Workshops that make window frames, shopfronts and machine guards cut aluminium profiles to length and angle all day. They need a hand-operated mitre saw for aluminium on a cabinet stand: one operator, standing, with a clean square or angled cut straight off the blade. Both sides of the cut must be held without hands near the blade. The teeth need a little cutting oil while they cut and none when idle. The blade must be covered whenever the saw is at rest. The workshop is full of chips and oily mist. It has 400 V three-phase sockets (16 A) and compressed air at 6 to 8 bar.

| Need | Target or limit |
|---|---|
| Volume | 400 a year |
| Blade (given) | 350 mm, bore 30 mm, kerf 3 mm, to run at 55 to 70 m/s |
| Largest profile, square cut | 90 mm high, 175 mm deep |
| Largest profile, 45° mitre | 90 mm high, 120 mm deep |
| Mitre | 45° both ways; repeats 0, 15, 22.5, 30 and 45° within 0.1° |
| Bevel | 0 to 45°, to the left |
| Time through 1,500 mm² of metal | 5 s at most |
| Holding force, each side of the cut | 400 N or more at 6 bar |
| Powered closing movement | 8 mm at most |
| Force at the handle, whole stroke | 20 to 100 N, and it returns by itself |
| Opening to the teeth at rest | 8 mm at most |
| Table height | 800 to 1,000 mm |
| Stand's foot on the floor | 700 x 550 mm at most |
| Chip store | 25 l or more |
| Mass | 140 kg at most |
| Voltage in the handle | 50 V at most |
| Electrical enclosure | IP54 |
| Works cost | €2,000 at most |

## Design

**Getting a 350 mm blade over a 90 mm profile**

The blade is given, so I start with where its centre must end up. I hang the head on a pivot 148 mm behind the fence face and 95 mm above the table. With the head down, the spindle is 143 mm above the table and 95 mm in front of the fence. The blade then cuts the table line over √(175² − 143²) = 101 mm each way, so it reaches 196 mm from the fence. At 45° that is 196 x cos 45°, just over 138 mm. A head sliding on rails would reach further, but 175 mm is already covered, and the rails and their bearings would cost money for nothing.

The height decides the drive. A motor on the spindle is the simplest, but a 1.5 kW motor is about 156 mm across. Its underside would come down to 143 − 78 = 65 mm, into a 90 mm profile. It would also turn the blade at 2,850 rpm, only 52 m/s. So the motor goes behind the pivot, with a ribbed belt on pulleys of 60 and 52 mm. That gives 3,290 rpm and 60 m/s. The blade flanges are 80 mm across and stop 103 mm above the table.

For power, 1,500 mm² x 3 mm is 4,500 mm³. At up to 1.1 J/mm³ that needs about 5 kJ. With a tenth lost in the belt, 1.5 kW takes 3.7 s and 0.75 kW takes 7.3 s, so 1.5 kW it is. The motor slides 6 mm each way in slots, and a jack screw tensions the belt.

The spindle is C45 steel in a 6204 and a 6203 bearing. A cap clamps the 6203 by its snap ring and locates the spindle both ways; the 6204 floats on a wave washer.

**One casting for the head**

Hood, belt case, motor mount and pivot fork are one aluminium casting, A356, with walls of about 6 mm. Iron would weigh 2.7 times as much, and the operator's spring would have to lift it. Pressure die casting would give thinner walls. I put such a die at about €100,000, or €83 a machine over three years' 1,200 saws. Sand patterns cost a fraction of that, so the cost aim settles it: sand casting, with draft, and extra metal on the faces to be milled. The turntable, guard and clamp holders are made the same way.

**Angles that repeat**

The turntable is 400 mm across and turns on a 30 mm shaft in two taper roller bearings, which a shim sets to a light preload. A sliding ring under the rim would be cheaper, but chips would get into it. Nine notches lie under the table near its rim, and a sprung 8 mm pin enters them. The play of the pin in its notch and guides adds up to about 0.085 mm each way at 184 mm radius, or 0.03°. The same play at half the radius would double the error. For angles between the notches, a lever presses a brass plug on the rim.

For bevels the head tilts about an axis in the table's surface. An axis at the height of the head's pivot would shift the cut line by 95 mm at 45°. The tilt joint is two iron brackets squeezed by an M10 bolt 48 mm from the axis. I allow 50 N·m for the leaning head. That is 1.04 kN of friction at the bolt, and with two faces at 0.15 the bolt needs 3.5 kN, which is easy with a spanner. Two stop screws true 0 and 45°.

The base, fence carrier and tilt brackets are cast iron; the mass limit leaves room for it low down, where weight steadies the saw. Ribs tie the table's bearing hub to the base's floor and walls.

**Holding the profile without trapping a finger**

Air is at hand, so two air cylinders push the profile against the fence. A 25 mm bore gives only 295 N at 6 bar; a 32 mm bore gives 804 mm² x 0.6 = 482 N. A cylinder long enough for every profile could crush a hand, so the stroke is 6 mm. The operator covers the rest by hand: the cylinder slides 146 mm in its split collar, and the pad screws out 49 mm. At 8 bar one pad pushes the fence with 640 N, 71 mm above the table. That is 45 N·m, and the two M8 screws on that side, 16 mm from the carrier's rear edge, share 2.8 kN.

**Lifting the head and closing the guard**

A compression spring on a telescopic rod lifts the head. It has 5.6 mm wire, is 40 mm across and 170 mm long when free, and has a rate of 17.5 N/mm. It works from about 410 N to 1,080 N. Its lever about the pivot shrinks from 46 to 29 mm on the way down, so its moment rises only from 19 to 31 N·m. Meanwhile the spindle swings from 106 to 243 mm in front of the pivot, and the motor's balancing lever falls from 157 to 73 mm. This makes the bottom of the stroke the weak place.

A link from a fixed post rolls the guard up into the hood as the head comes down, so the operator needn't touch it to make a cut. The link is cranked round the spindle's boss and passes 102 mm above the table.

**Oil, switches and chips**

Running 400 V through the handle is ruled out. The trigger switches a 24 V circuit from a small transformer, which pulls in a contactor and opens the air valve of the oil mist. Oil therefore flows only while the trigger is held. The air jet has to draw it up about 1.3 m from the bottle in the cabinet; whether enough arrives must be tested before release. The load is about 3.5 + 2 + 0.5 = 6 VA on a 10 VA transformer. The switchgear sits in a folded steel box whose lid squeezes a 3 mm gasket to 2 mm.

Chips fall through the turntable and base into a 30 l bin. This is why the stand is a closed cabinet and not four legs. It is laser-cut, folded and welded mild steel: 1.5 mm for the walls, 2 mm for plinth, tray and door. At 400 a year it needs no press tools. Tray at 765 mm, pads squeezed to 3 mm and a 117 mm base put the table at 885 mm.

Fence plates and small blocks are milled from 6061 flat, and shafts and pulleys are turned. The grip is moulded in two glass-filled nylon shells. Motor, bearings, belt, blade, cylinders, valves, levers and switchgear are bought.

**Putting it together**

The stand is welded, coated and fitted out. The table is built up as a unit and set on it, and the tilt brackets follow. The arm gets its bushes, spindle, guard, blade, motor and belt on the bench, and then hangs on its shaft. Spring, handle, control box and mist block come next. Fence and clamps go on after these, because the fence is squared to the blade.

**Against the brief**

- Profile sizes: met, 196 mm deep square and 138 mm at 45°. With the head down, the belt case clears a 90 mm profile by 11 mm and the link by 12 mm.
- Blade speed: met, 60 m/s. Cutting time: 3.7 s by estimate, to be tested, and the finish of the cut with it.
- Mitre: range met, with stops at 46°. Play of 0.03° is inside the limit; the notches' own error is to be measured.
- Bevel: met, but it needs a sloped left fence fitted and the left clamp leaned outward.
- Holding force: 482 N less the cylinder's return spring, to be tested. In bevels and wide mitres the clamp on the blade's side is leaned 52° outward. It turns 60 mm below the table, so its pad moves out 131 x sin 52° = 103 mm, to 263 mm, and the cylinder's near edge stands at 243 mm. A head tilted 45° passes 243 − 35 x √2 = 193 mm above the table there. At 45° of mitre the hood, 40 mm to a side, ends 298 mm from the table's axis, and the cylinder crosses its path at 243 x √2 − 40 = 304 mm. So both sides stay held, but the shortest piece the leaned clamp holds grows. Closing movement: met, 6 mm.
- Handle force: not shown yet. I estimate 75 N at the top and 24 N at the very bottom, where the limit is 20 N. Those 4 N are 2.3 N·m, under 8% of the spring's moment, so the weights and the spring's tolerance have to be settled before release. With 5.4 mm wire I get 70 N at the top but only 16 N at the very bottom, and four more millimetres of preload add about 3 N, still just short. So the spring has 5.6 mm wire: (5.6/5.4)⁴ x (34.6/34.4)³ gives 18% more force. At the bottom that is 0.18 x 27 = 4.9 N·m more, or 8 N at a grip 0.58 m from the pivot. Both forces rest on estimated weights and have to be measured; the four millimetres of preload stay in hand.
- Opening to the teeth: missed. It is about 5 mm where guard and lower covers meet, but the two covers stand 30 mm apart and are open below, so a finger can reach the teeth from there. A plate must close them below and in front, with a slot for the blade at most 8 mm wide. EN ISO 13857 wants 20 mm between such a slot and the teeth, which now end 1 mm above the covers' front edge, so the covers must reach lower there and be tried against the moving guard and the fence. With the head tilted 45°, that edge clears the full left fence by only (145 − 17)/√2 − 89 = 1.5 mm, so the lower shape has still to be worked out.
- Table height: met, 885 mm. Foot: met, 620 x 465 mm. Chip store: met, 30 l.
- Mass: 121 kg by estimate, to be weighed.
- Voltage in the handle: met, 24 V. IP54: to be tested.
- Cost: not costed, so the €2,000 limit isn't shown; parts and labour have to be priced before release. Sand castings, folded sheet, one arm casting for four jobs and catalogue parts serve it.

Some weak spots remain. The blade has no brake: the motor must get a DC brake, in its own IP54 box on the stand because the control box is full, and the blade screw has to be tested under braking. The brake's current, its interlock with the contactor and a fifth gland for its cable have still to be worked out. The head's stops have no buffer, so the head must be guided up and not let fly. The brief wants it to return by itself, so a damper, still to be sized, must slow it on the way up only. Compound cuts work to the left only: tilted 45° and lowered, the arm meets the fence at about 10° to the right. From 22.5° of mitre the clamp on the blade's side must be leaned outward or taken off.

The model that follows doesn't have the plate, brake and damper yet, and they hold up its release.

design.py (build123d, millimetres) builds the pieces and their assembly, and ends with product, the parts list, where each made piece names the folder of its shop programs. Its other words: bodies: what moves as one, the first standing still; joins: how the copies of a body hold; joints: a tree, each at 0 in the pose drawn; stops: copies that meet at the end of a range; loops: pins that close a linkage; couples: gears, screws, belts and cables; springs: their two ends; cables: drawn only; order: each copy with the way it comes from, and how far; show: about six seconds of the product at work; carries: the load of its use; yearly: how many are made in a year; spec: the ratings, loads, sizes and flows of such a product. Part 1 of 4:

FILE: design.py
"""Aluminium cutting mitre saw, 350 mm, on a cabinet stand."""
from collections import namedtuple
from functools import cache
from math import atan2, cos, degrees, hypot, radians, sin, tan

from build123d import *


X, Y, Z = Vector(1, 0, 0), Vector(0, 1, 0), Vector(0, 0, 1)
ADD, CUT, KEEP = Mode.ADD, Mode.SUBTRACT, Mode.INTERSECT
SIDES = (1, -1)
FRONT = Plane.XZ  # sketches as seen from the front; its z is -y
PITCH = {3: 0.5, 4: 0.7, 5: 0.8, 6: 1, 8: 1.25, 10: 1.5, 16: 2}
DRAFT, STOCK, BEND_R = 1.2, 2.5, 2


def polar(r, angle, centre=(0, 0)):
    return centre[0] + r * cos(radians(angle)), centre[1] + r * sin(radians(angle))


# Stand, measured from the floor
PLATE, SKIN = 2, 1.5
PLINTH_W, PLINTH_D, PLINTH_H, ANCHOR_X = 620, 465, 50, 296
CABINET_X, CABINET_Y, JAMB_X, JAMB = 280, 200, 180, 25
TRAY_W, TRAY_D, TRAY_Z, LIP_UP, LIP_DOWN = 636, 480, 765, 14, 20
RAIL_Z, GROMMET_Z, SELECTOR, DOOR_KNOB = 665, 691, (228, 641), (140, 352)
HINGE_X, HINGE_Y, HINGE_Z, HINGE_PITCH = 1.5 - JAMB_X, -CABINET_Y - 3.5, (201, 509), 38
DOOR_SCREWS = [(HINGE_X + 9, z + s * HINGE_PITCH / 2) for z in HINGE_Z for s in SIDES]
CATCH_Y, CATCH_Z = 15 - CABINET_Y, (337, 367)
STRIP_Y, STRIP_T, STRIP_Z, STRIP_FOOT, RING_D, RING_Z = -105, 4, (122, 247), 95, 76, (135, 205)
INLET_Z, OUTLET, STAND_EARTH = 600, (150, 700), (90, 700)  # air in, oil line out and earth stud, in the back
AIR_AT, FOOT_PITCH = [(40, 520), (40, 640)], 54  # filter-regulator and mist valve, outside the back
AIR_SCREWS = [(x + s * FOOT_PITCH / 2, z) for x, z in AIR_AT for s in SIDES]
BIN_W, BIN_D, BIN_H, BIN_Y = 300, 240, 500, -60  # the chips fall through turntable, base and tray into a bin

# Table, measured from the middle of its top face
TABLE_Z, BASE_H, PAD_H = 885, 117, 3  # the 4 mm pads are squeezed down onto their spacers
BASE_X, BASE_FRONT, WING_REAR, FOOT_TOP, BASE_WALL = 305, -232, 42, -91, 7
TABLE_R, RIM_H, SEAT_Z, WELL_R, FLOOR_Z = 200, 44, -47, 196, -96
FEET = [(s * 262, y) for s in SIDES for y in (-180, 138)]
HUB_Z, CUP_Z, SHAFT_TOP = (-104, -68), (-90, -82), -42
HUB_RIBS, HUB_RIB_T, HUB_RIB_TOP = [(-30, 168), (76, 198), (104, 198), (210, 168)], 8, -70  # angle and reach; the front ribs end inside the notched segment
CUP_D, CONE_W, INSERT_W, INSERT_T, INSERT_REAR = 54.96, 17, 64, 6, 14
MITRE, MITRE_STOP, NOTCHES, SEGMENT, SEGMENT_R, SEGMENT_Z = 45, 46, (0, 15, 22.5, 30, 45), 52, (178, 190), -93
STOP_R = sum(SEGMENT_R) / 2 - 1
INDEX_Z, INDEX_TIP, INDEX_TRAVEL = -85, -182, 12
BLOCK_W, BLOCK_L, BLOCK_H, BLOCK_Y, BLOCK_Z = 40, 26, 18, -204, -44
POINTER_AT, POINTER_Z, SCALE_SPAN, SCALE_H, SCALE_T = 219, -32, 50, 18, 1
FENCE_X, FENCE_L, FENCE_H, FENCE_T, FENCE_SLOTS, SLOT_Z, SLOT_L = 15, 300, 88, 10, (118, 252), 44, 16
FENCE_IN = 11  # for short square cuts a fence slides in, until its screws stop it 4 from the blade's middle
TICK_PITCH, TICK_Z, TICK_LENGTHS = 5, 9, (11, 6)  # 5 mm steps
CARRIER_H, CARRIER_REAR, CARRIER_SEAT, BRIDGE_R, BRIDGE_H = 84, 40, 28, (64, 88), 22
CARRIER_SCREWS = [(s * x, 24) for s in SIDES for x in (225, 276)]
CLAMP_X, CLAMP_SCREW_Z, CLAMP_Z, CYLINDER_D, CYLINDER_Y, CYLINDER_L = 160, -60, 71, 40, -298, 186
CLAMP_STROKE, CLAMP_REACH, CLAMP_DROP, CLAMP_LEAN, ELBOW = 6, [-123, 23.5], 38, 52, 23  # a stroke too short for a finger
RAM_END, PAD_STEM, PAD_OUT = CYLINDER_L + 18, 70, 49  # for thin stock the pad screws out of its ram
LEG_T, COLLAR_L, EAR_W, EAR_Z, LEG_SLOT = 28, 46, 36, 35, (CLAMP_SCREW_Z - CLAMP_Z, -44)
TILT_Y, TILT_T, TILT_R, LOCK_R, BEVEL, TILT_FOOT = 176, 20, 68, 48, 45, 14  # slotted wall behind the upper bracket
TILT_SCREWS = [(s * 62, y) for s in SIDES for y in (142, 168)]
BEVEL_OVER, SQUARE_STOP, STOP_LUG, BEVEL_STOP, STOP_SEAT = 2, (164, 38), (28, 46), (-60, 155, 22.45), 13  # stop screws true 0 and 45 degrees
LUG_REAR, BEVEL_ZERO, BEVEL_POINTER_Z = 57, 99, -10

# Head, measured from its pivot: X to the rear, Y up, Z along the spindle from the blade
PIVOT_Y, PIVOT_H, PIVOT_D, STROKE = 148, 95, 25, 53.5
SPINDLE, MOTOR, BLADE_D, BLADE_T = (-106, 224), (157, 25), 350, 2.4
WALL, HOOD_R, HOOD_LEFT, HOOD_RIGHT, PARTING = 6, 203, -35, 40, 2
CHEEK, EAR_LEFT, EAR_RIGHT, SET_SCREW_AT = 22, -40, 55, (120, 8)
BUSH_D, BUSH_L, BUSH_FLANGE, SHAFT_PROUD = 28, 16.5, 1.5, 0.4  # the star knob seats on the fixed shaft and leaves the fork free
FORK = CHEEK + BUSH_FLANGE
CASE_TOP, MOTOR_FACE, MOTOR_FLOOR, MOTOR_PCD, MOTOR_FLANGE, MOTOR_ROOM = 116, 66, 74, 100, 120, 74
CASE = [(-94, 330, 4), (-174, 270, 4), (-155, 208, 170), (173, -69, 28), (210, -36, 40), (227, 35, 200), (238, 85, 50), (79, 205, 200), (-60, 289, 60)]
COVER_SCREWS, COVER_KNOB = [(-95, 316), (-160, 265), (36, 48), (210, 2), (205, 97)], (64, 162)
BOSS_END, GUARD_Z, GUARD_HUB, BOSS_TOP, BELT_Z = 8, (12, 17), 20, 78, 96
BEARING_Z, SEATS, WAVE_H, JOURNAL = (BOSS_END + 14, BOSS_TOP - 12), (47.01, 40.01), 2, 54.95  # the blade bearing floats on a wave washer
RING_ROOM, RING_DEPTH = 45.5, 3.1  # a cap clamps the pulley bearing by its snap ring, which locates the spindle
PULLEY_START, PULLEY_END, PULLEY_D, MOTOR_PULLEY_D, RIBS, RIB_PITCH = 84, 106, 52, 60, 8, 2.34  # belt section PJ
BELT_ANGLE = degrees(atan2(MOTOR[1] - SPINDLE[1], MOTOR[0] - SPINDLE[0]))
MOTOR_FRAME = Pos(MOTOR) * Rot(Z=BELT_ANGLE)
MOTOR_TURN, JACK_Z, JACK_BOSS = BELT_ANGLE + 18, 59, 90  # the motor's screws lie clear of the belt, and a jack screw tensions it
MOTOR_SCREWS = [polar(MOTOR_PCD / 2, MOTOR_TURN + 45 + 90 * k, MOTOR) for k in range(4)]
CAP_SCREWS = [polar(27.5, BELT_ANGLE + 60 + 120 * k, SPINDLE) for k in range(3)]
GUARD_R, GUARD_PIN, LINK_PIN, LINK_Z, LINK_T = 185, polar(43, 238), (-108, 14), 25.15, 2
POST_NECK, POST_STEP, POST_Z, RELEASE = 8, 11, (25, 27.3, 29), 2.5  # pressed off its post's step, the link's fork slips over the neck and frees the guard
RIM, RIM_LEFT = (145, 244), -8.5
CHEEK_SCREWS = [polar(GUARD_R - 3.5, a) for a in (156, 193, 230)]
GUARD_AT = (SPINDLE[0] + GUARD_PIN[0], SPINDLE[1] + GUARD_PIN[1])
TONGUE, TONGUE_SCREWS = 15, [(-65, -31), (-49, -31)]
STRUT_LOW, STRUT_TOP, STRUT_Z, STRUT_BOSS, EYE_D = (-46, 4), (0, 223), 63.5, 48, 20
STRUT_L = hypot(STRUT_TOP[0] - STRUT_LOW[0], STRUT_TOP[1] - STRUT_LOW[1])
SPRING_SEAT, SPRING_CAP, SPRING_D, SPRING_WIRE, SPRING_FREE = 55, 22, 40, 5.6, 170
SEAT_WASHER, NUT_BACK, NUT_ON = 3, 3, 4  # the spring nut sets the preload
BRACKET_TOP, DOWN_STOP, UP_STOP, SHELF = 14, (-46, 32, -10), (46, 52, 0), 52
TUBE_D, TUBE_AT, TUBE_ANGLE, TUBE_BEND, TUBE_R, TUBE_IN, TUBE_PEG, TUBE_LEGS = 25, (-117, 313, 76), 127, 54, 100, 32, 14, (42, 88)
GRIP_IN, GRIP_L, GRIP_W, GRIP_T, GRIP_WALL, GRIP_SEAT, GRIP_PEG, TRIGGER_AT = 62, 148, 34, 11, 2.5, 4.5, 30, 112
BOX_AT, BOX_ANGLE, BOX_L, BOX_H, BOX_W = (38, 276, 48), -37, 170, 140, 70
BOX_LEG, BOX_LEG_T, BOX_BOLTS = 58, 3, [(22, -19), (74, -19)]
SWITCH_Y, LAMP_Y, ISOLATOR, GLANDS = 50, 120, (64, 80), (25, 55, 85, 115)
BOX_LIP, GASKET_T, LID_Z = 16, 3, BOX_W + 2  # the lid squeezes its gasket by a third
LID_SCREWS = [(x, y) for x in (10, BOX_L - 10) for y in (10, BOX_H - 10)]
ISOLATOR_SCREWS = [(ISOLATOR[0] + s * 26, ISOLATOR[1] + s * 26) for s in SIDES]
SWITCH_SCREWS = [(SWITCH_Y + s * 36, BOX_W / 2) for s in SIDES]
GEAR_AT, EARTH, BOX_EARTH = [(118, 38), (118, 108)], (146, 74), (150, 16)  # contactor, transformer and earth studs
GEAR_SCREWS = [(x + s * FOOT_PITCH / 2, y) for x, y in GEAR_AT for s in SIDES]
MIST_ANGLE, MIST_R, MIST, MIST_L, MIST_W = 51, 201, 34, 38, 30
JET, OIL_Y, NEEDLE_Z, NEEDLE_SEAT, NEEDLE_PITCH = (5, 6), -12, 15, 18, 0.45  # passages in the mist block

TABLE = Pos(0, 0, TABLE_Z)
HEAD = Pos(0, PIVOT_Y, TABLE_Z + PIVOT_H) * Plane.YZ.location
BOX = Pos(BOX_AT) * Rot(Z=BOX_ANGLE)
MIST_SEAT = Plane((*polar(MIST_R, MIST_ANGLE, SPINDLE), JET[0]), x_dir=-Z, z_dir=(*polar(1, MIST_ANGLE), 0)).location
NOSE = Plane((-284, 324, 0), x_dir=Z, z_dir=(-3, -2, 0)).location * Pos(Z=0.85)
LEAN = Vector(*polar(1, degrees(atan2(CASE[3][1] - CASE[2][1], CASE[3][0] - CASE[2][0])) - 90), tan(radians(DRAFT)))
SHIELD = Plane((*CASE[2][:2], HOOD_RIGHT - WALL), x_dir=(CASE[3][0] - CASE[2][0], CASE[3][1] - CASE[2][1], 0), z_dir=LEAN).location
SHIELD_SCREWS = [(72, 24), (72, 68), (222, 68)]
TUBE_WAY = Vector(*polar(1, TUBE_ANGLE), 0)
TUBE_SCREW = Vector(TUBE_AT) - TUBE_WAY * (TUBE_IN - TUBE_PEG)
CABLE_HOLE, CLIP = Plane((127, 167, 96), z_dir=(3, 4, 0)).location, Pos(62, 184, HOOD_RIGHT) * Rot(Z=-31)  # for the trigger's cable

# A hole: drill, tap, fine (a thread of 1 mm pitch), ream, flat (flat-bottomed) or sink (countersink), from a point, along a direction
Bore = namedtuple("Bore", "kind at along d depth")


def bores(kind, points, along, d, depth):
    return [Bore(kind, Vector(p), Vector(along).normalized(), d, depth) for p in points]


def pitch_of(kind, d):
    return PITCH[d] if kind == "tap" else int(kind == "fine")


def spot(place, *point):
    return (place * Pos(*point)).position


def way(place, *direction):
    return spot(place, *direction) - place.position


def on(point, direction):
    return Plane(Vector(point), z_dir=direction).location


def level(points, z):
    return [(*p, z) for p in points]


INSERT_SCREWS = [(s * 24, y) for s in SIDES for y in (-10, -180)]
BLOCK_SCREWS = [(s * 13, BLOCK_Y - BLOCK_L / 2) for s in SIDES]
POINTER = Rot(Z=POINTER_AT) * Pos(TABLE_R + 4, 0, POINTER_Z)
POINTER_SCREWS = [(14, 0), (34, 0)]
STOP_PINS = [polar(STOP_R, -90 + s * (SEGMENT + MITRE_STOP + degrees(6.5 / STOP_R))) for s in SIDES]
SCALE_ENDS = [Vector(*polar(1, POINTER_AT + s * (SCALE_SPAN - 2.5)), 0) for s in SIDES]
FENCE_SCREWS = [(s * (x + 1), SLOT_Z + 1) for s in SIDES for x in FENCE_SLOTS]
TOOLING_HOLES = bores("drill", [(*polar(130, a), FLOOR_Z) for a in (-15, 10, 90, 170, 195)], -Z, 9, 9)
BASE_HOLES = [
    *bores("tap", level(FEET, -BASE_H), Z, 8, 15),
    *bores("tap", level(CARRIER_SCREWS, 0), -Z, 8, 16),
    *bores("tap", level(BLOCK_SCREWS, BLOCK_Z), -Z, 5, 11),
    *bores("flat", level(STOP_PINS, FLOOR_Z + 1), -Z, 16, 1.5), *bores("tap", level(STOP_PINS, FLOOR_Z - 0.5), -Z, 8, 15),
    *bores("tap", [spot(POINTER, *p) for p in POINTER_SCREWS], -Z, 4, 8),
    *bores("tap", [(s * x, BASE_FRONT, CLAMP_SCREW_Z) for s in SIDES for x in (100, CLAMP_X)], Y, 10, 19),
    *bores("ream", [(0, BASE_FRONT, INDEX_Z)], Y, 20, 42)]
TABLE_TOOLING = bores("drill", [(x, y, 1 - RIM_H) for x, y in ((8, -40), (0, -152), (17, -152), (-20, 165), (20, 165))], Z, 6.6, RIM_H + STOCK)
TURNTABLE_HOLES = [
    *bores("tap", level(INSERT_SCREWS, -INSERT_T), -Z, 5, 13), *bores("tap", level(TILT_SCREWS, 0), -Z, 6, 14),
    *bores("flat", [(0, 0, -INSERT_T - 18)], -Z, 18, 7), *bores("drill", [(0, 0, -INSERT_T - 25)], -Z, 11, 16),
    *[Bore("tap", v * TABLE_R - Z * SCALE_H / 2, -v, 3, 7) for v in SCALE_ENDS]]
INSERT_HOLES = [*bores("drill", level(INSERT_SCREWS, 0), -Z, 5.5, INSERT_T), *bores("sink", level(INSERT_SCREWS, 0), -Z, 11.2, 5.6)]
BLOCK_HOLES = [*bores("flat", level(BLOCK_SCREWS, BLOCK_Z + BLOCK_H), -Z, 9.5, 6), *bores("drill", level(BLOCK_SCREWS, BLOCK_Z + BLOCK_H - 6), -Z, 5.5, BLOCK_H - 6),
               *bores("tap", [(0, BLOCK_Y - BLOCK_L, BLOCK_Z + BLOCK_H / 2)], Y, 10, BLOCK_L - 6), *bores("drill", [(0, BLOCK_Y - 2, BLOCK_Z + BLOCK_H / 2)], Y, 8.5, 3)]
CARRIER_HOLES = [*bores("flat", level(CARRIER_SCREWS, CARRIER_H), -Z, 14, CARRIER_H - CARRIER_SEAT), *bores("drill", level(CARRIER_SCREWS, CARRIER_SEAT), -Z, 9, CARRIER_SEAT),
                 *bores("tap", [(x, FENCE_T, z) for x, z in FENCE_SCREWS], Y, 6, 14)]
LOWER_HOLES = [*bores("ream", [(0, TILT_Y, 0)], Y, 12, TILT_T + 2),
               *bores("flat", level(TILT_SCREWS, TILT_FOOT + 1), -Z, 11, 7), *bores("drill", level(TILT_SCREWS, TILT_FOOT - 6), -Z, 6.6, TILT_FOOT - 6),
               *bores("flat", [(*BEVEL_STOP[:2], TILT_FOOT + 1)], -Z, 13, TILT_FOOT + 1 - STOP_SEAT), *bores("tap", [(*BEVEL_STOP[:2], STOP_SEAT)], -Z, 6, STOP_SEAT + 2)]
SQUARE_HOLE = bores("tap", [(STOP_LUG[1], *SQUARE_STOP)], -X, 6, STOP_LUG[1] - STOP_LUG[0] + 2)
SET_WAY = Vector(*polar(1, SET_SCREW_AT[0]), 0)
SET_HOLE = bores("tap", [SET_WAY * 25 + Z * SET_SCREW_AT[1]], -SET_WAY, 8, 16)
UPPER_HOLES = [
    *bores("ream", [(0, 0, CHEEK)], -Z, PIVOT_D, 2 * CHEEK + 2), *bores("tap", [(*STRUT_LOW, CHEEK)], -Z, 8, 20),
    *bores("drill", level(TONGUE_SCREWS, TONGUE), -Z, 5.5, 2 * TONGUE),
    *bores("tap", [(TILT_Y - PIVOT_Y, h - PIVOT_H, 0) for h in (0, LOCK_R)], -X, 10, 19), *bores("tap", [(LUG_REAR, 0, BEVEL_POINTER_Z)], -X, 4, 9),
    *[b for x, _, z in (DOWN_STOP, UP_STOP) for b in (Bore("flat", Vector(x, BRACKET_TOP, z), -Y, 17, 1), Bore("tap", Vector(x, BRACKET_TOP - 1, z), -Y, 8, 22))]]
MIST_SCREWS, NEEDLE_AT, CROSS_AT = [(s * 10, -s * 14) for s in SIDES], Vector(0, MIST_L / 2, NEEDLE_Z), Vector(MIST_W / 2, JET[1], NEEDLE_Z)
MIST_HOLES = [*bores("tap", [(0, OIL_Y, MIST)], -Z, 5, 7), *bores("drill", [(0, OIL_Y, MIST - 8)], -Z, 3.5, MIST - 6 - NEEDLE_Z),
              *bores("drill", level(MIST_SCREWS, MIST), -Z, 4.5, MIST), *bores("tap", [NEEDLE_AT], -Y, 6, 7), *bores("flat", [NEEDLE_AT], -Y, 3.5, NEEDLE_SEAT),
              *bores("flat", [(*JET, 0)], Z, 3, NEEDLE_Z + 1.5)]
# Air leaves a 1 mm jet into a 3 mm throat, and draws the oil past the needle's seat and through the cross hole
MIST_JETS = [*bores("fine", [(*JET, MIST)], -Z, 10, 9), *bores("drill", [(*JET, MIST - 12)], -Z, 1, 7),
             *bores("drill", [NEEDLE_AT - Y * NEEDLE_SEAT], -Y, 1.5, MIST_L / 2 - NEEDLE_SEAT - OIL_Y),
             *bores("tap", [CROSS_AT], -X, 4, 5), *bores("drill", [CROSS_AT - X * 6], -X, 1.5, MIST_W / 2 - 6)]
BUFFER_SCREWS = [(s * 7, -9) for s in SIDES]
ARM_HOLES = [
    *bores("tap", level(COVER_SCREWS, CASE_TOP), -Z, 4, 11), *bores("tap", [(*STRUT_TOP, STRUT_BOSS)], -Z, 8, 18),
    *bores("tap", [spot(BOX, *p, BOX_LEG) for p in BOX_BOLTS], -Z, 8, 18),
    *bores("tap", [TUBE_SCREW + Z * 26], -Z, 8, 17),
    *bores("drill", [Vector(TUBE_AT) + TUBE_WAY * 2], -TUBE_WAY, 10, TUBE_IN + 16),
    *bores("flat", [Vector(TUBE_AT) + TUBE_WAY * 2], -TUBE_WAY, TUBE_D + 0.1, TUBE_IN + 2), *bores("sink", [Vector(TUBE_AT) - TUBE_WAY * TUBE_IN], -TUBE_WAY, TUBE_D + 0.1, 7.54),
    *bores("tap", level(CAP_SCREWS, BOSS_TOP), -Z, 4, 11), *bores("tap", [spot(MOTOR_FRAME, 2 - MOTOR_ROOM, 0, JACK_Z)], way(MOTOR_FRAME, -1, 0, 0), 8, JACK_BOSS - MOTOR_ROOM + 5),
    *bores("drill", [(*polar(50, 208, SPINDLE), 56)], (*polar(-1, 208), 0), 6.5, 40),
    *bores("drill", [spot(CABLE_HOLE, 0, 0, 2)], way(CABLE_HOLE, 0, 0, -1), 12, 12),
    *bores("tap", [spot(SHIELD, *p) for p in SHIELD_SCREWS], -LEAN, 4, 10),
    *bores("tap", [spot(NOSE, *p) for p in BUFFER_SCREWS], way(NOSE, 0, 0, -1), 4, 8),
    *bores("tap", [spot(MIST_SEAT, *p) for p in MIST_SCREWS], way(MIST_SEAT, 0, 0, -1), 4, 10),
    *bores("drill", [spot(MIST_SEAT, *JET)], way(MIST_SEAT, 0, 0, -1), 6, 10)]
ARM_TOOLING = [*bores("drill", [(*polar(44, a, SPINDLE), HOOD_RIGHT) for a in (BELT_ANGLE, 80)], -Z, 6.6, WALL + 3),
               *bores("drill", [spot(MOTOR_FRAME, x, y, MOTOR_FLOOR) for x, y in ((-28, 75), (-62, 50))], -Z, 6.6, 13)]
CLIP_HOLE = bores("tap", [CLIP.position], -Z, 4, WALL + 2)
LOCK_HOLE = bores("drill", [(*polar(13.5, 208), 56)], (*polar(-1, 208), 0), 6.5, 28)


def holder_holes(side):
    at = Vector(side * EAR_W / 2, EAR_Z, COLLAR_L / 2)
    return [Bore("flat", at + X * side, -X * side, 21, 1.5), Bore("flat", at, -X * side, 11, EAR_W / 2), Bore("tap", at - X * side * EAR_W / 2, -X * side, 10, EAR_W / 2 + 4)]

# Outlines, and the features that every piece is built from
def outline(corners):
    """A polygon; a corner's third number is its radius."""
    with BuildSketch() as s:
        Polygon(*[c[:2] for c in corners], align=None)
        for x, y, r in (c for c in corners if len(c) == 3):
            fillet(s.vertices().sort_by_distance((x, y, 0))[0], r)
    return s.sketch


def panel(x0, y0, x1, y1, r=0):
    return outline([(x, y, r) if r else (x, y) for x, y in ((x0, y0), (x1, y0), (x1, y1), (x0, y1))])


def disc(d, *centres):
    with BuildSketch() as s, Locations(*centres or [(0, 0)]):
        Circle(d / 2)
    return s.sketch


def slot(a, b, width):
    with BuildSketch() as s:
        SlotCenterPoint(((a[0] + b[0]) / 2, (a[1] + b[1]) / 2), b, width)
    return s.sketch


def sector(r0, r1, start, end):
    with BuildSketch() as s:
        with BuildLine():
            CenterArc((0, 0), (r0 + r1) / 2, start, end - start)
        trace(line_width=r1 - r0)
    return s.sketch


def curved_slot(r, start, end, width):
    with BuildSketch() as s:
        add([sector(r - width / 2, r + width / 2, start, end), disc(width, polar(r, start), polar(r, end))])
    return s.sketch


def folded(corners, t):
    """The section of a folded sheet, from the corners of its middle line."""
    with BuildSketch() as s:
        with BuildLine():
            FilletPolyline(*corners, radius=max(BEND_R, t) + t / 2)
        trace(line_width=t)
    return s.sketch


def mirrored(corners, side):
    return [(side * c[0], *c[1:]) for c in corners]

def pad(sketch, z0, z1, draft=0, mode=ADD, plane=Plane.XY):
    """Extrudes a sketch from z0 to z1; with draft it narrows on the way."""
    rise = Z * abs(z1 - z0)
    solids = [Solid.extrude_taper(f, rise, draft) if draft else Solid.extrude(f, rise) for f in sketch.faces()]
    solids = [s if s.center().Z * (z1 - z0) > 0 else s.mirror(Plane.XY) for s in solids]
    add([s.moved(plane.location * Pos(Z=z0)) for s in solids], mode=mode)


def drill(holes):
    """Threads are plain, at the major diameter; the tap drill goes three pitches further."""
    tools = []
    for kind, at, along, d, depth in holes:
        mouth = Plane(at, z_dir=along)
        tools.append(Solid.make_cone(d / 2, 0, depth, mouth) if kind == "sink" else Solid.make_cylinder(d / 2, depth, mouth))
        if pitch := pitch_of(kind, d):
            tools.append(Solid.make_cylinder((d - pitch) / 2, 3 * pitch, mouth.offset(depth)))
    add(tools, mode=CUT)


def turned(z0, steps, edge=0.5, mode=ADD):
    """Revolves steps of (diameter, z of its end), with the outer corners chamfered."""
    rows = [(0, z0), *steps, (0, 0)]
    points = [(0, z0)]
    for (before, start), (d, end), (after, _) in zip(rows, rows[1:], rows[2:]):
        points += [(d / 2 - edge, start), (d / 2, start + edge)] if edge and d > before + 2 * edge else [(d / 2, start)]
        points += [(d / 2, end - edge), (d / 2 - edge, end)] if edge and d > after + 2 * edge else [(d / 2, end)]
    spun([*points, (0, steps[-1][1])], mode)


def bored(z0, steps):
    turned(z0, steps, 0, CUT)


def spun(corners, mode=ADD):
    revolve(Plane.XZ * outline(corners), Axis.Z, mode=mode)


def centre_hole(z):
    spun([(0, z), (1.27, z), (0, z - 2.2)], CUT)


def hexagon(af, z0, z1, mode=ADD):
    pad(outline([polar(af / 2 / cos(radians(30)), 60 * k) for k in range(6)]), z0, z1, mode=mode)


def soften(part, z, r):
    """Rounds the outer edges of the flat faces at height z."""
    faces = [f for f in part.faces().filter_by(Plane.XY) if abs(f.center().Z - z) < 0.01]
    fillet([e for f in faces for e in f.outer_wire().edges()], r)


def blend(part, r, least=0):
    """Rounds the inside corners of a casting."""
    fillet([e for e in part.edges() if e.length > least and e.is_interior], r)


# Stand
def make_plinth():  # the corners close to a narrow gap with a bend relief
    w, d, t = PLINTH_W / 2, PLINTH_D / 2, PLATE
    x, y, zone = w - t / 2, d - t / 2, BEND_R + t + 1
    with BuildPart() as p:
        pad(folded([(-x, PLINTH_H), (-x, t / 2), (x, t / 2), (x, PLINTH_H)], t), zone - d, d - zone, plane=FRONT)
        pad(folded([(-y, PLINTH_H), (-y, t / 2), (y, t / 2), (y, PLINTH_H)], t), zone - w, w - zone, plane=Plane.YZ)
        for s in SIDES:
            pad(panel(-w, s * d, w, s * (d - t)), zone, PLINTH_H)
            pad(panel(s * w, t + 0.4 - d, s * (w - t), d - t - 0.4), zone, PLINTH_H)
        pad(disc(9, (ANCHOR_X, 0), (-ANCHOR_X, 0)), 0, PLATE, mode=CUT)
    return p.part


def make_side(side):
    x, y, jamb = CABINET_X - SKIN / 2, CABINET_Y - SKIN / 2, JAMB_X + SKIN / 2
    with BuildPart() as p:
        pad(folded(mirrored([(jamb, JAMB - CABINET_Y), (jamb, -y), (x, -y), (x, y), (JAMB_X, y)], side), SKIN), PLINTH_H, TRAY_Z - PLATE)
        if side > 0:
            pad(disc(22.5, SELECTOR), CABINET_Y - SKIN, CABINET_Y, mode=CUT, plane=FRONT)
            pad(disc(4.5, *[(STRIP_Y, z) for z in STRIP_Z]), CABINET_X - SKIN, CABINET_X, mode=CUT, plane=Plane.YZ)
            pad(disc(4.5, *[(CATCH_Y, z) for z in CATCH_Z]), JAMB_X, JAMB_X + SKIN, mode=CUT, plane=Plane.YZ)
    return p.part


def make_back():
    with BuildPart() as p:
        with BuildSketch(FRONT.offset(SKIN - CABINET_Y)):
            add(panel(-JAMB_X - 20, PLINTH_H, JAMB_X + 20, TRAY_Z - PLATE))
            add([disc(20, OUTLET), disc(14.5, (OUTLET[0], INLET_Z)), disc(4.5, *AIR_SCREWS)], mode=CUT)
        extrude(amount=SKIN)
    return p.part


def make_rail():  # bend reliefs at its lower corners
    x, y, z, zone = JAMB_X - SKIN / 2, SKIN / 2 - CABINET_Y, RAIL_Z + SKIN / 2, BEND_R + SKIN + 1
    with BuildPart() as p:
        pad(folded([(-x, JAMB - CABINET_Y), (-x, y), (x, y), (x, JAMB - CABINET_Y)], SKIN), RAIL_Z + zone, TRAY_Z - PLATE)
        pad(folded([(y, RAIL_Z + 10), (y, z), (JAMB - CABINET_Y, z)], SKIN), zone - JAMB_X, JAMB_X - zone, plane=Plane.YZ)
        pad(disc(20, (0, GROMMET_Z)), CABINET_Y - SKIN, CABINET_Y, mode=CUT, plane=FRONT)
    return p.part


def make_tray():
    x, y, z, zone = TRAY_W / 2 - PLATE / 2, TRAY_D / 2 - PLATE / 2, TRAY_Z - PLATE / 2, BEND_R + PLATE + 1
    with BuildPart() as p:
        pad(folded([(-x, TRAY_Z + LIP_UP), (-x, z), (x, z), (x, TRAY_Z + LIP_UP)], PLATE), zone - TRAY_D / 2, TRAY_D / 2 - zone, plane=FRONT)
        pad(folded([(-y, TRAY_Z - LIP_DOWN), (-y, z), (y, z), (y, TRAY_Z - LIP_DOWN)], PLATE), zone - TRAY_W / 2, TRAY_W / 2 - zone, plane=Plane.YZ)
        pad(disc(9, *FEET), TRAY_Z - PLATE, TRAY_Z, mode=CUT)
        pad(panel(-135, -168, 135, 30, 30), TRAY_Z - PLATE, TRAY_Z, mode=CUT)  # way for the chips, and to the retainer's screw
    return p.part


def make_door():
    with BuildPart() as p:
        with BuildSketch(FRONT.offset(CABINET_Y)):
            add(panel(HINGE_X + 2, PLINTH_H + 2, JAMB_X - 2, RAIL_Z - 2, 2))
            add([disc(4.5, *DOOR_SCREWS), disc(9, DOOR_KNOB)], mode=CUT)
        extrude(amount=-PLATE)
    return p.part


STRIP_X = CABINET_X - SKIN - STRIP_T
STRIP_HOLES = bores("tap", [(STRIP_X + STRIP_T, STRIP_Y, z) for z in STRIP_Z], -X, 4, STRIP_T + 2)


def make_bottle_strip():
    x, z = STRIP_X + STRIP_T / 2, STRIP_FOOT - STRIP_T / 2
    with BuildPart() as p:
        pad(folded([(x - RING_D * 0.8, z), (x, z), (x, STRIP_Z[1] + 15)], STRIP_T), -STRIP_Y - 15, -STRIP_Y + 15, plane=FRONT)
        drill(STRIP_HOLES)
    return p.part


def make_tube(d, bore, length):
    with BuildPart() as p:
        turned(0, [(d, length)], 0)
        bored(0, [(bore, length)])
    return p.part


def make_bottle_ring():
    return make_tube(RING_D, RING_D - 4, 25)


# Table
@cache
def base_hollows():  # what the core leaves under the base
    x = BASE_X - BASE_WALL
    with BuildPart() as p:
        pad(disc(2 * WELL_R - 16), -BASE_H, FLOOR_Z - 8, 3)
        pad(disc(24, *STOP_PINS), FLOOR_Z - 8, FLOOR_Z - 13, 3, CUT)
        for s in SIDES:
            with BuildSketch(mode=Mode.PRIVATE) as room:
                add(outline(mirrored([(x, WING_REAR - 5), (x, -146), (236, -170), (186, -188), (120, -188), (120, WING_REAR - 5)], s)))
                add(disc(2 * WELL_R + 16), mode=CUT)
                fillet(room.vertices(), 6)
            pad(room.sketch, -BASE_H, -48, DRAFT)
            pad(outline(mirrored([(x - 2, 8, 8), (x - 2, -143, 8), (242, -166, 8), (188, -108, 8), (213, -55, 90), (213, 8, 8)], s)), -50, -9, DRAFT)
            pad(outline(mirrored([(x, 56, 8), (x, 122, 8), (244, 122, 8), (244, 160, 8), (150, 162, 6), (192, 100, 90), (208, 56, 8)], s)), -BASE_H, FOOT_TOP - 8, 3)
            pad(panel(s * (x - 10), -115, s * (BASE_X + 3), -17), -BASE_H, -98, 3)
    return p.part


@cache
def cast_base():
    with BuildPart() as ledge:
        pad(outline([(-262, -204), (-262, -260), (262, -260), (262, -204), (150, -88), (-150, -88)]), 10, -60, 3)
        pad(outline([(-270, -52), (-80, -18), (-80, -70), (-270, -70)]), -300, 300, mode=CUT, plane=Plane.YZ)
    with BuildPart() as p:
        with BuildSketch(mode=Mode.PRIVATE) as plan:
            with BuildLine():
                ThreePointArc((-BASE_X, -152), (0, BASE_FRONT + 3), (BASE_X, -152))
                Polyline((BASE_X, -152), (BASE_X, WING_REAR + 3), (-BASE_X, WING_REAR + 3), (-BASE_X, -152))
            make_face()
            fillet(plan.vertices(), 10)
        pad(plan.sketch, -BASE_H, STOCK, DRAFT)
        add(ledge.part, mode=CUT)
        pad(disc(2 * TABLE_R + 12), -BASE_H, SEAT_Z, DRAFT)
        pad(panel(-185, BASE_FRONT - STOCK - 1.5, 185, -180, 5), -BASE_H, -49, DRAFT)
        for s in SIDES:
            for corners in ([(238, -150), (238, -236, 30), (BASE_X - 0.5, -236, 25), (BASE_X - 0.5, -150)], [(100, 30), (BASE_X - 0.5, 30), (BASE_X - 0.5, 168, 25), (100, 172)]):
                with BuildPart(mode=Mode.PRIVATE) as foot:
                    pad(outline(mirrored(corners, s)), -BASE_H, FOOT_TOP, 5)
                    soften(foot, FOOT_TOP, 4)
                add(foot.part)
        spun([(0, 5), (TABLE_R + 4.5, 5), (TABLE_R + 3.5, SEAT_Z + 0.5), (WELL_R, SEAT_Z - 2), (WELL_R - 1.2, FLOOR_Z, 3), (42, FLOOR_Z, 6), (38, HUB_Z[1] + 2), (22, HUB_Z[1] + 2), (21, -BASE_H), (0, -BASE_H)], CUT)
        add(base_hollows(), mode=CUT)
        for angle, reach in HUB_RIBS:
            pad(Rot(Z=angle) * panel(32, -HUB_RIB_T / 2, reach, HUB_RIB_T / 2, 3), FLOOR_Z - 1, HUB_RIB_TOP, DRAFT)
        for angle in (45, 135):
            pad(Rot(Z=angle) * outline([(70, -22, 12), (168, -72, 20), (168, 72, 20), (70, 22, 12)]), FLOOR_Z + 1, FLOOR_Z - 9, 3, CUT)
        pad(outline([(-44, -30, 8), (-130, -90, 15), (-64, -152, 80), (64, -152, 80), (130, -90, 15), (44, -30, 8), (0, -60, 50)]), FLOOR_Z + 1, FLOOR_Z - 9, 3, CUT)  # under the chip slot at any mitre
    return p.part


def make_base():
    with BuildPart() as p:
        add(cast_base())
        split(bisect_by=Plane.XY, keep=Keep.BOTTOM)
        pad(panel(-190, BASE_FRONT - 10, 190, BASE_FRONT), -BASE_H, -40, mode=CUT)
        pad(panel(-BLOCK_W / 2 - 1, BASE_FRONT - 10, BLOCK_W / 2 + 1, -190), BLOCK_Z, -30, mode=CUT)
        pad(slot((-10, 0), (44, 0), 16), 0, 12, mode=CUT, plane=Plane(POINTER))
        bored(-BASE_H, [(CUP_D, CUP_Z[0]), (48, CUP_Z[1]), (CUP_D, HUB_Z[1]), (90, HUB_Z[1] + 5)])  # seats for 32006 bearings
        drill(BASE_HOLES + TOOLING_HOLES)
    return p.part


@cache
def blade_trough():
    with BuildPart() as p:
        pad(panel(-12, -189, 17, 12, 8), STOCK, -24, 2)
        pad(panel(-10, -166, 27, -24, 8), STOCK, -37, 2)
    return p.part


@cache
def cast_turntable():  # hub
    with BuildPart() as p:
        pad(disc(2 * TABLE_R + 2 * STOCK + 2), STOCK, -RIM_H, DRAFT)
        spun([(0, -8), (TABLE_R - 10, -8, 4), (TABLE_R - 9, -RIM_H), (0, -RIM_H)], CUT)
        pad(panel(-35, -195, 35, 20, 5), -7, -RIM_H + 1, DRAFT)
        pad(disc(62), -7, HUB_Z[1] + 1, 3)
        pad(panel(-42, 128, 42, 194, 3), -7, -38, 2)
        for s in SIDES:
            pad(panel(s * 38, 133, s * 73, 186, 10), -7, -22, 2)
        for angle in (30, 90, 150, 210, 330):
            pad(Rot(Z=angle) * panel(20, -3.5, 135 if angle == 90 else TABLE_R - 6, 3.5), -7, -30, DRAFT)
        pad(sector(SEGMENT_R[0] - 3, SEGMENT_R[1] + 2, -90 - SEGMENT - 0.5, -90 + SEGMENT + 0.5), -7, SEGMENT_Z, DRAFT)
        add(blade_trough(), mode=CUT)
    return p.part


NOTCH, NOTCH_ANGLES = [(0, 8 - SEGMENT_R[0]), (0, -8 - SEGMENT_R[1])], sorted({s * a for a in NOTCHES for s in SIDES})
INSERT_ROOM, TILT_ROOM = panel(-INSERT_W / 2, -TABLE_R - 20, INSERT_W / 2, INSERT_REAR, 8), panel(-34, 138, 34, TABLE_R + 20, 11)
CHIP_SLOT = panel(-7, -142, 24, -52, 11)


def make_turntable():
    with BuildPart() as p:
        add(cast_turntable())
        pad(disc(2 * TABLE_R), 0, SEGMENT_Z, mode=KEEP)
        pad(INSERT_ROOM, 0, -INSERT_T, mode=CUT)
        pad(TILT_ROOM, 0, -30, mode=CUT)
        pad(CHIP_SLOT, -30, -RIM_H, mode=CUT)
        pad(disc(90), CUP_Z[1] + CONE_W, SEGMENT_Z, mode=CUT)
        bored(HUB_Z[1], [(30, SHAFT_TOP)])
        for angle in NOTCH_ANGLES:
            pad(Rot(Z=angle) * slot(*NOTCH, 8), SEGMENT_Z, INDEX_Z + 6, mode=CUT)
        drill(TURNTABLE_HOLES + TABLE_TOOLING)
    return p.part


SHAFT_D, SHAFT_END = 29.99, CUP_Z[0] - CONE_W + 0.5
SHAFT_HOLES = [*bores("tap", [(0, 0, SHAFT_TOP)], -Z, 10, 20), *bores("tap", [(0, 0, SHAFT_END)], Z, 10, 20)]


def make_table_shaft():
    with BuildPart() as p:
        turned(SHAFT_END, [(SHAFT_D, SHAFT_TOP)])
        drill(SHAFT_HOLES)
    return p.part


RETAINER_HOLES = [*bores("drill", [(0, 0, 8)], -Z, 11, 8), *bores("sink", [(0, 0, 8)], -Z, 22.4, 11.2)]


def make_retainer():
    with BuildPart() as p:
        turned(0, [(40, 8)])
        drill(RETAINER_HOLES)
    return p.part


KERF_SLOT = ((3, 3), (3, -191), 12)  # wide enough for the tilted blade
INSERT_PLAN = panel(0.2 - INSERT_W / 2, -TABLE_R - 20, INSERT_W / 2 - 0.2, INSERT_REAR - 0.2, 8) & disc(2 * TABLE_R)


def make_insert():
    with BuildPart() as p:
        with BuildSketch():
            add(INSERT_PLAN)
            add(slot(*KERF_SLOT), mode=CUT)
        extrude(amount=-INSERT_T)
        drill(INSERT_HOLES)
    return p.part


BLOCK_PLAN = panel(-BLOCK_W / 2, BLOCK_Y - BLOCK_L, BLOCK_W / 2, BLOCK_Y, 1)


def make_lock_block():
    with BuildPart() as p:
        pad(BLOCK_PLAN, BLOCK_Z, BLOCK_Z + BLOCK_H)
        drill(BLOCK_HOLES)
    return p.part


PLUG_L, LOCK_STUD = 14, 25


def make_lock_plug():
    with BuildPart() as p:
        turned(0, [(8.3, PLUG_L)])
    return p.part


# The index pin and its housing are measured outward from the front face of the base
PIN_TIP, PIN_COLLAR, HOUSING_IN, HOUSING_HEAD, HOUSING_SLOT, SPRING_END = BASE_FRONT - INDEX_TIP, (-39, -29), -37, 18, 7, 4
PIN_CROSS = bores("drill", [(4, 0, HOUSING_SLOT + 2)], -X, 3, 9)


def make_index_pin():
    with BuildPart() as p:
        turned(PIN_TIP, [(7.96, PIN_COLLAR[0]), (13.94, PIN_COLLAR[1]), (8, HOUSING_HEAD + 14)], 0.8)
        centre_hole(HOUSING_HEAD + 14)
        drill(PIN_CROSS)
    return p.part


def make_index_housing():
    with BuildPart() as p:
        turned(HOUSING_IN, [(20.04, 0), (32, HOUSING_HEAD)], 0.8)
        bored(HOUSING_IN, [(14, PIN_COLLAR[1] + INDEX_TRAVEL), (12.5, SPRING_END), (8.2, HOUSING_HEAD)])
        pad(panel(-20, -2, 20, 2), HOUSING_SLOT + 0.5, HOUSING_HEAD, mode=CUT)
    return p.part


def make_index_spring():
    return make_tube(12, 9.6, SPRING_END - PIN_COLLAR[1])


SCALE_TICKS = [(a, 11 if a % 15 == 0 else 8 if a % 5 == 0 else 4) for a in range(-MITRE, MITRE + 1)] + [(s * 22.5, 11) for s in SIDES]


def make_scale():
    with BuildPart() as p:
        pad(sector(TABLE_R, TABLE_R + SCALE_T, POINTER_AT - SCALE_SPAN, POINTER_AT + SCALE_SPAN), -0.5, -SCALE_H)
        add([Solid.make_box(1, 0.2, length).moved(Rot(Z=POINTER_AT + a) * Pos(TABLE_R + SCALE_T - 0.3, -0.1, 1 - SCALE_H)) for a, length in SCALE_TICKS], mode=CUT)
        drill([Bore("drill", v * (TABLE_R - 1) - Z * SCALE_H / 2, v, 3.4, 3) for v in SCALE_ENDS])
    return p.part


def make_pointer():  # its tip is turned up to the scale
    tip = -POINTER_Z - SCALE_H - 1
    with BuildPart() as p:
        pad(folded([(42, SKIN / 2), (-1, SKIN / 2), (-1, tip)], SKIN), -6, 6, plane=FRONT)
        pad(outline([(-7, 0), (7, 0), (7, 8), (0.8, tip), (-0.8, tip), (-7, 8)]), -2, 42, mode=KEEP, plane=Plane.YZ)
        pad(disc(4.5, *POINTER_SCREWS), 0, SKIN, mode=CUT)
    return p.part


@cache
def cast_carrier():
    front = FENCE_T - STOCK - 1.5
    with BuildPart() as p:
        for s in SIDES:
            pad(outline(mirrored([(BRIDGE_R[0] + 4, front), (BASE_X - 1, front), (BASE_X - 1, 20, 4), (BASE_X - 21, CARRIER_REAR, 4), (BRIDGE_R[0] + 4, CARRIER_REAR)], s)), -STOCK, CARRIER_H, DRAFT)
        pad(outline([(-175, CARRIER_H + 5), (-126, 64), (-80, BRIDGE_H), (80, BRIDGE_H), (135, CARRIER_H + 5)]), 0, -50, mode=CUT, plane=FRONT)
        pad(sector(*BRIDGE_R, 8, 172), -STOCK, BRIDGE_H, 2)
        blend(p, 2)
    return p.part


def make_carrier():
    with BuildPart() as p:
        add(cast_carrier())
        pad(panel(-320, FENCE_T, 320, 100), 0, CARRIER_H, mode=KEEP)
        pad(panel(-TABLE_R - 8, 0, TABLE_R + 8, 100), 0, 1, mode=CUT)
        drill(CARRIER_HOLES)
    return p.part


def fence_slots(side, length, width):
    return [slot((side * x, SLOT_Z), (side * (x + length), SLOT_Z), width) for x in FENCE_SLOTS]


def fence_ticks(side):
    return [(side * (FENCE_X + x), TICK_LENGTHS[k % 2]) for k, x in enumerate(range(TICK_PITCH, FENCE_L - TICK_PITCH, TICK_PITCH))]


def fence_plan(side):
    return panel(side * FENCE_X, 0, side * (FENCE_X + FENCE_L), FENCE_H, 1)


def make_fence(side):
    with BuildPart() as p:
        pad(fence_plan(side), 0, -FENCE_T)
        for recess, through in zip(fence_slots(side, SLOT_L, 13), fence_slots(side, FENCE_IN + 1, 6.6)):
            pad(recess, 0, -5, mode=CUT)
            pad(through, 0, -FENCE_T, mode=CUT)
        with BuildSketch():
            add([slot((x, TICK_Z), (x, TICK_Z + length), 1) for x, length in fence_ticks(side)])
        extrude(amount=-0.3, mode=CUT)
    return p.part


BEVEL_PLAN = outline(mirrored([(FENCE_X, 0, 1), (FENCE_X + FENCE_L, 0, 1), (FENCE_X + FENCE_L, FENCE_H, 1), (180, FENCE_H, 3), (150, 57, 8), (105, 57, 8), (FENCE_X, 3, 1)], -1))


def make_bevel_fence():  # takes the place of the left fence for bevel cuts, and is kept in the cabinet
    with BuildPart() as p:
        add(make_fence(-1))
        pad(BEVEL_PLAN, 0, -FENCE_T, mode=KEEP)
    return p.part


@cache
def cast_holder():
    with BuildPart() as p:
        pad(panel(-21, LEG_SLOT[0] - 22, 21, 0, 4), -1.5, 16, 2)
        pad(panel(-18, LEG_SLOT[0] - 19, 18, 0, 5), 15, LEG_T + 1.5, 8)
        for sketch, top in ((disc(60), COLLAR_L), (panel(-EAR_W / 2 - 0.8, 10, EAR_W / 2 + 0.8, EAR_Z + 14, 5), COLLAR_L - 2)):
            with BuildPart(mode=Mode.PRIVATE) as lump:
                pad(sketch, -1.5, top, DRAFT)
                soften(lump, top, 3)
            add(lump.part)
        pad(disc(CYLINDER_D - 4), COLLAR_L, -1.5, 2, CUT)
        blend(p, 2, 50)
    return p.part

def make_holder(side):
    with BuildPart() as p:
        add(cast_holder())
        split(bisect_by=Plane.XY)
        pad(panel(-30, -170, 30, -31), LEG_T, COLLAR_L, mode=CUT)
        pad(slot((0, LEG_SLOT[0]), (0, LEG_SLOT[1]), 11), 0, LEG_T, mode=CUT)
        bored(0, [(CYLINDER_D, COLLAR_L)])
        pad(panel(-1, 0, 1, 60), 0, COLLAR_L, mode=CUT)
        drill(holder_holes(side))
    return p.part


# Tilt brackets
TILT_FACE = [(STOP_LUG[0] - 0.5, -30), (STOP_LUG[0] - 0.5, 90), (-90, 90), (-90, TILT_FOOT + 1), (-47.5, TILT_FOOT + 1), (-47.5, -30)]

BEVEL_SLOT = curved_slot(LOCK_R, 90 - BEVEL_OVER, 90 + BEVEL + BEVEL_OVER, 11)
BEVEL_TICKS = [[polar(r, BEVEL_ZERO + a) for r in (TILT_R - 8, TILT_R - 3)] for a in range(0, BEVEL + 1, 5)]


@cache
def cast_lower_bracket():
    rear = -TILT_Y - TILT_T - 1.5
    with BuildPart() as p:
        with BuildSketch(mode=Mode.PRIVATE) as wall:
            add(disc(2 * TILT_R))
            add(panel(-TILT_R, -1.5, TILT_R, -TILT_R), mode=CUT)
        pad(wall.sketch, rear, 1.5 - TILT_Y, 2, plane=FRONT)
        pad(disc(38), rear, 1.5 - TILT_Y, 2, plane=FRONT)
        for s in SIDES:
            pad(panel(s * 48, -3, s * 72, TILT_FOOT + 1, 2), rear, -133, DRAFT, plane=FRONT)
        pad(panel(STOP_LUG[0], SQUARE_STOP[1] - 10, STOP_LUG[1], SQUARE_STOP[1] + 10, 3), -TILT_Y, 10 - SQUARE_STOP[0], DRAFT, plane=FRONT)
    return p.part


def make_lower_bracket():
    with BuildPart() as p:
        add(cast_lower_bracket())
        pad(panel(-90, -30, 90, 90), -TILT_Y - TILT_T, -TILT_Y - TILT_T - 5, mode=CUT, plane=FRONT)
        pad(outline(TILT_FACE), -TILT_Y, 5 - TILT_Y, mode=CUT, plane=FRONT)
        for s in SIDES:
            pad(panel(s * 24, 120, s * 90, 200), 0, -5, mode=CUT)
        pad(BEVEL_SLOT, -TILT_Y, -TILT_Y - TILT_T, mode=CUT, plane=FRONT)
        for a, b in BEVEL_TICKS:
            pad(slot(a, b, 1), -TILT_Y - TILT_T, 0.3 - TILT_Y - TILT_T, mode=CUT, plane=FRONT)
        drill(LOWER_HOLES + SQUARE_HOLE)
    return p.part


TONGUE_STEP = [(-90, -14), (-38, -14, 9), (-38, -70), (-90, -70)]


@cache
def cast_upper_bracket():
    rear = TILT_Y - PIVOT_Y + 2
    body = outline([(rear, -PIVOT_H - 14, 3), (rear, -21), (LUG_REAR + 2, -15, 4), (LUG_REAR + 2, BRACKET_TOP, 4), (-59, BRACKET_TOP, 6), (-59, -17), (-73, -20, 4), (-73, -41, 4), (-26, -45, 15), (1, -76, 15), (1, -PIVOT_H - 14, 4)])
    with BuildPart() as p:
        for s in SIDES:
            pad(body, 0, s * (CHEEK + 1.5), DRAFT)
            pad(disc(50), 0, s * (CHEEK + 1.5), DRAFT)
        blend(p, 2)
    return p.part


def make_upper_bracket():
    with BuildPart() as p:
        add(cast_upper_bracket())
        pad(panel(-90, -120, LUG_REAR, 40), 0.05 - CHEEK, CHEEK - 0.05, mode=KEEP)
        for s in SIDES:
            pad(outline(TONGUE_STEP), s * TONGUE, s * CHEEK, mode=CUT)
        pad(panel(TILT_Y - PIVOT_Y, -120, 40, -24), -CHEEK, CHEEK, mode=CUT)
        drill(UPPER_HOLES + SET_HOLE)
    return p.part


def make_bevel_pointer():
    x, scale, tip = LUG_REAR + SKIN / 2, TILT_Y + TILT_T - PIVOT_Y + SKIN, TILT_R - 6 - PIVOT_H
    with BuildPart() as p:
        pad(folded([(x, 7), (x, tip + 12), (scale, tip + 12), (scale, tip)], SKIN), -6, 6)
        pad(outline([(8, -7), (tip + 7, -7), (tip, -0.6), (tip, 0.6), (tip + 7, 7), (8, 7)]), scale - SKIN, x + SKIN, mode=KEEP, plane=Plane.YZ)
        pad(disc(4.5), LUG_REAR, x + SKIN, mode=CUT, plane=Plane.YZ)
    return p.part


def make_lower_cover():  # its nose meets the guard, and passes over the fence when the head is tilted
    with BuildPart() as p:
        with BuildSketch():
            add(outline([(-177, 86, 1), (-177, 50, 3), (-132, 50, 6), (-129, 12, 20), (-117, 0, 8), (-105, -8, 8), (-104, -39, 5), (-41, -39, 3), (-41, -22, 3), (-66, -18, 8), (-68, 64, 3), (-118, 60, 110)]))
            add([disc(5.5, LINK_PIN, *TONGUE_SCREWS), Pos(-158, 24) * curved_slot(38, 0, 26, 5)], mode=CUT)
        extrude(amount=PLATE)
    return p.part


PIVOT_HOLE = bores("tap", [(0, 0, EAR_LEFT - SHAFT_PROUD)], Z, 8, 20)


def make_pivot_shaft():
    with BuildPart() as p:
        turned(EAR_LEFT - SHAFT_PROUD, [(PIVOT_D - 0.04, EAR_RIGHT)], 1.5)
        drill(PIVOT_HOLE)
    return p.part


# Head
def hood(inset):
    """The hood's outside, or with an inset the room in it: a drum that tapers and is faceted toward the nose."""
    left, right, rim = HOOD_LEFT + inset, HOOD_RIGHT - inset, inset * 7 / 6
    with BuildSketch() as side:
        add(disc(2 * HOOD_R, SPINDLE))
        add(outline([SPINDLE, (-60, SHELF), (62, SHELF, 10), polar(HOOD_R, -13, SPINDLE)]))
        if inset:
            offset(amount=-rim)
    with BuildPart() as p:
        pad(side.sketch, PARTING, right, DRAFT)
        pad(side.sketch, PARTING, left, DRAFT)
        for s, face in ((1, right), (-1, left)):
            split(bisect_by=Plane((-115, 0, face), z_dir=(-0.07, 0, s)), keep=Keep.BOTTOM)
            split(bisect_by=Plane((*polar(180 - 0.41 * inset, 121, SPINDLE), face - s * 5), z_dir=(*polar(1, 121), s)), keep=Keep.BOTTOM)
    return p.part


NOSE_EDGE = [(-320, 378), (-258, 285, 3), (-181, 319, 3)]
EAR_SLOT = (hypot(*STRUT_LOW), degrees(atan2(*STRUT_LOW[::-1])) - STROKE - 4, degrees(atan2(*STRUT_LOW[::-1])) + 4, 20)


def case_outline(inset=0):
    with BuildSketch() as s:
        add(outline(CASE))
        if inset:
            offset(amount=-inset)
    return s.sketch


def motor_step(wall):
    r = MOTOR_ROOM + wall
    return MOTOR_FRAME * outline([(-r, 110), (-r, -r, r - 1), (10, -r), (10, -100), (90, -100), (90, 110)])
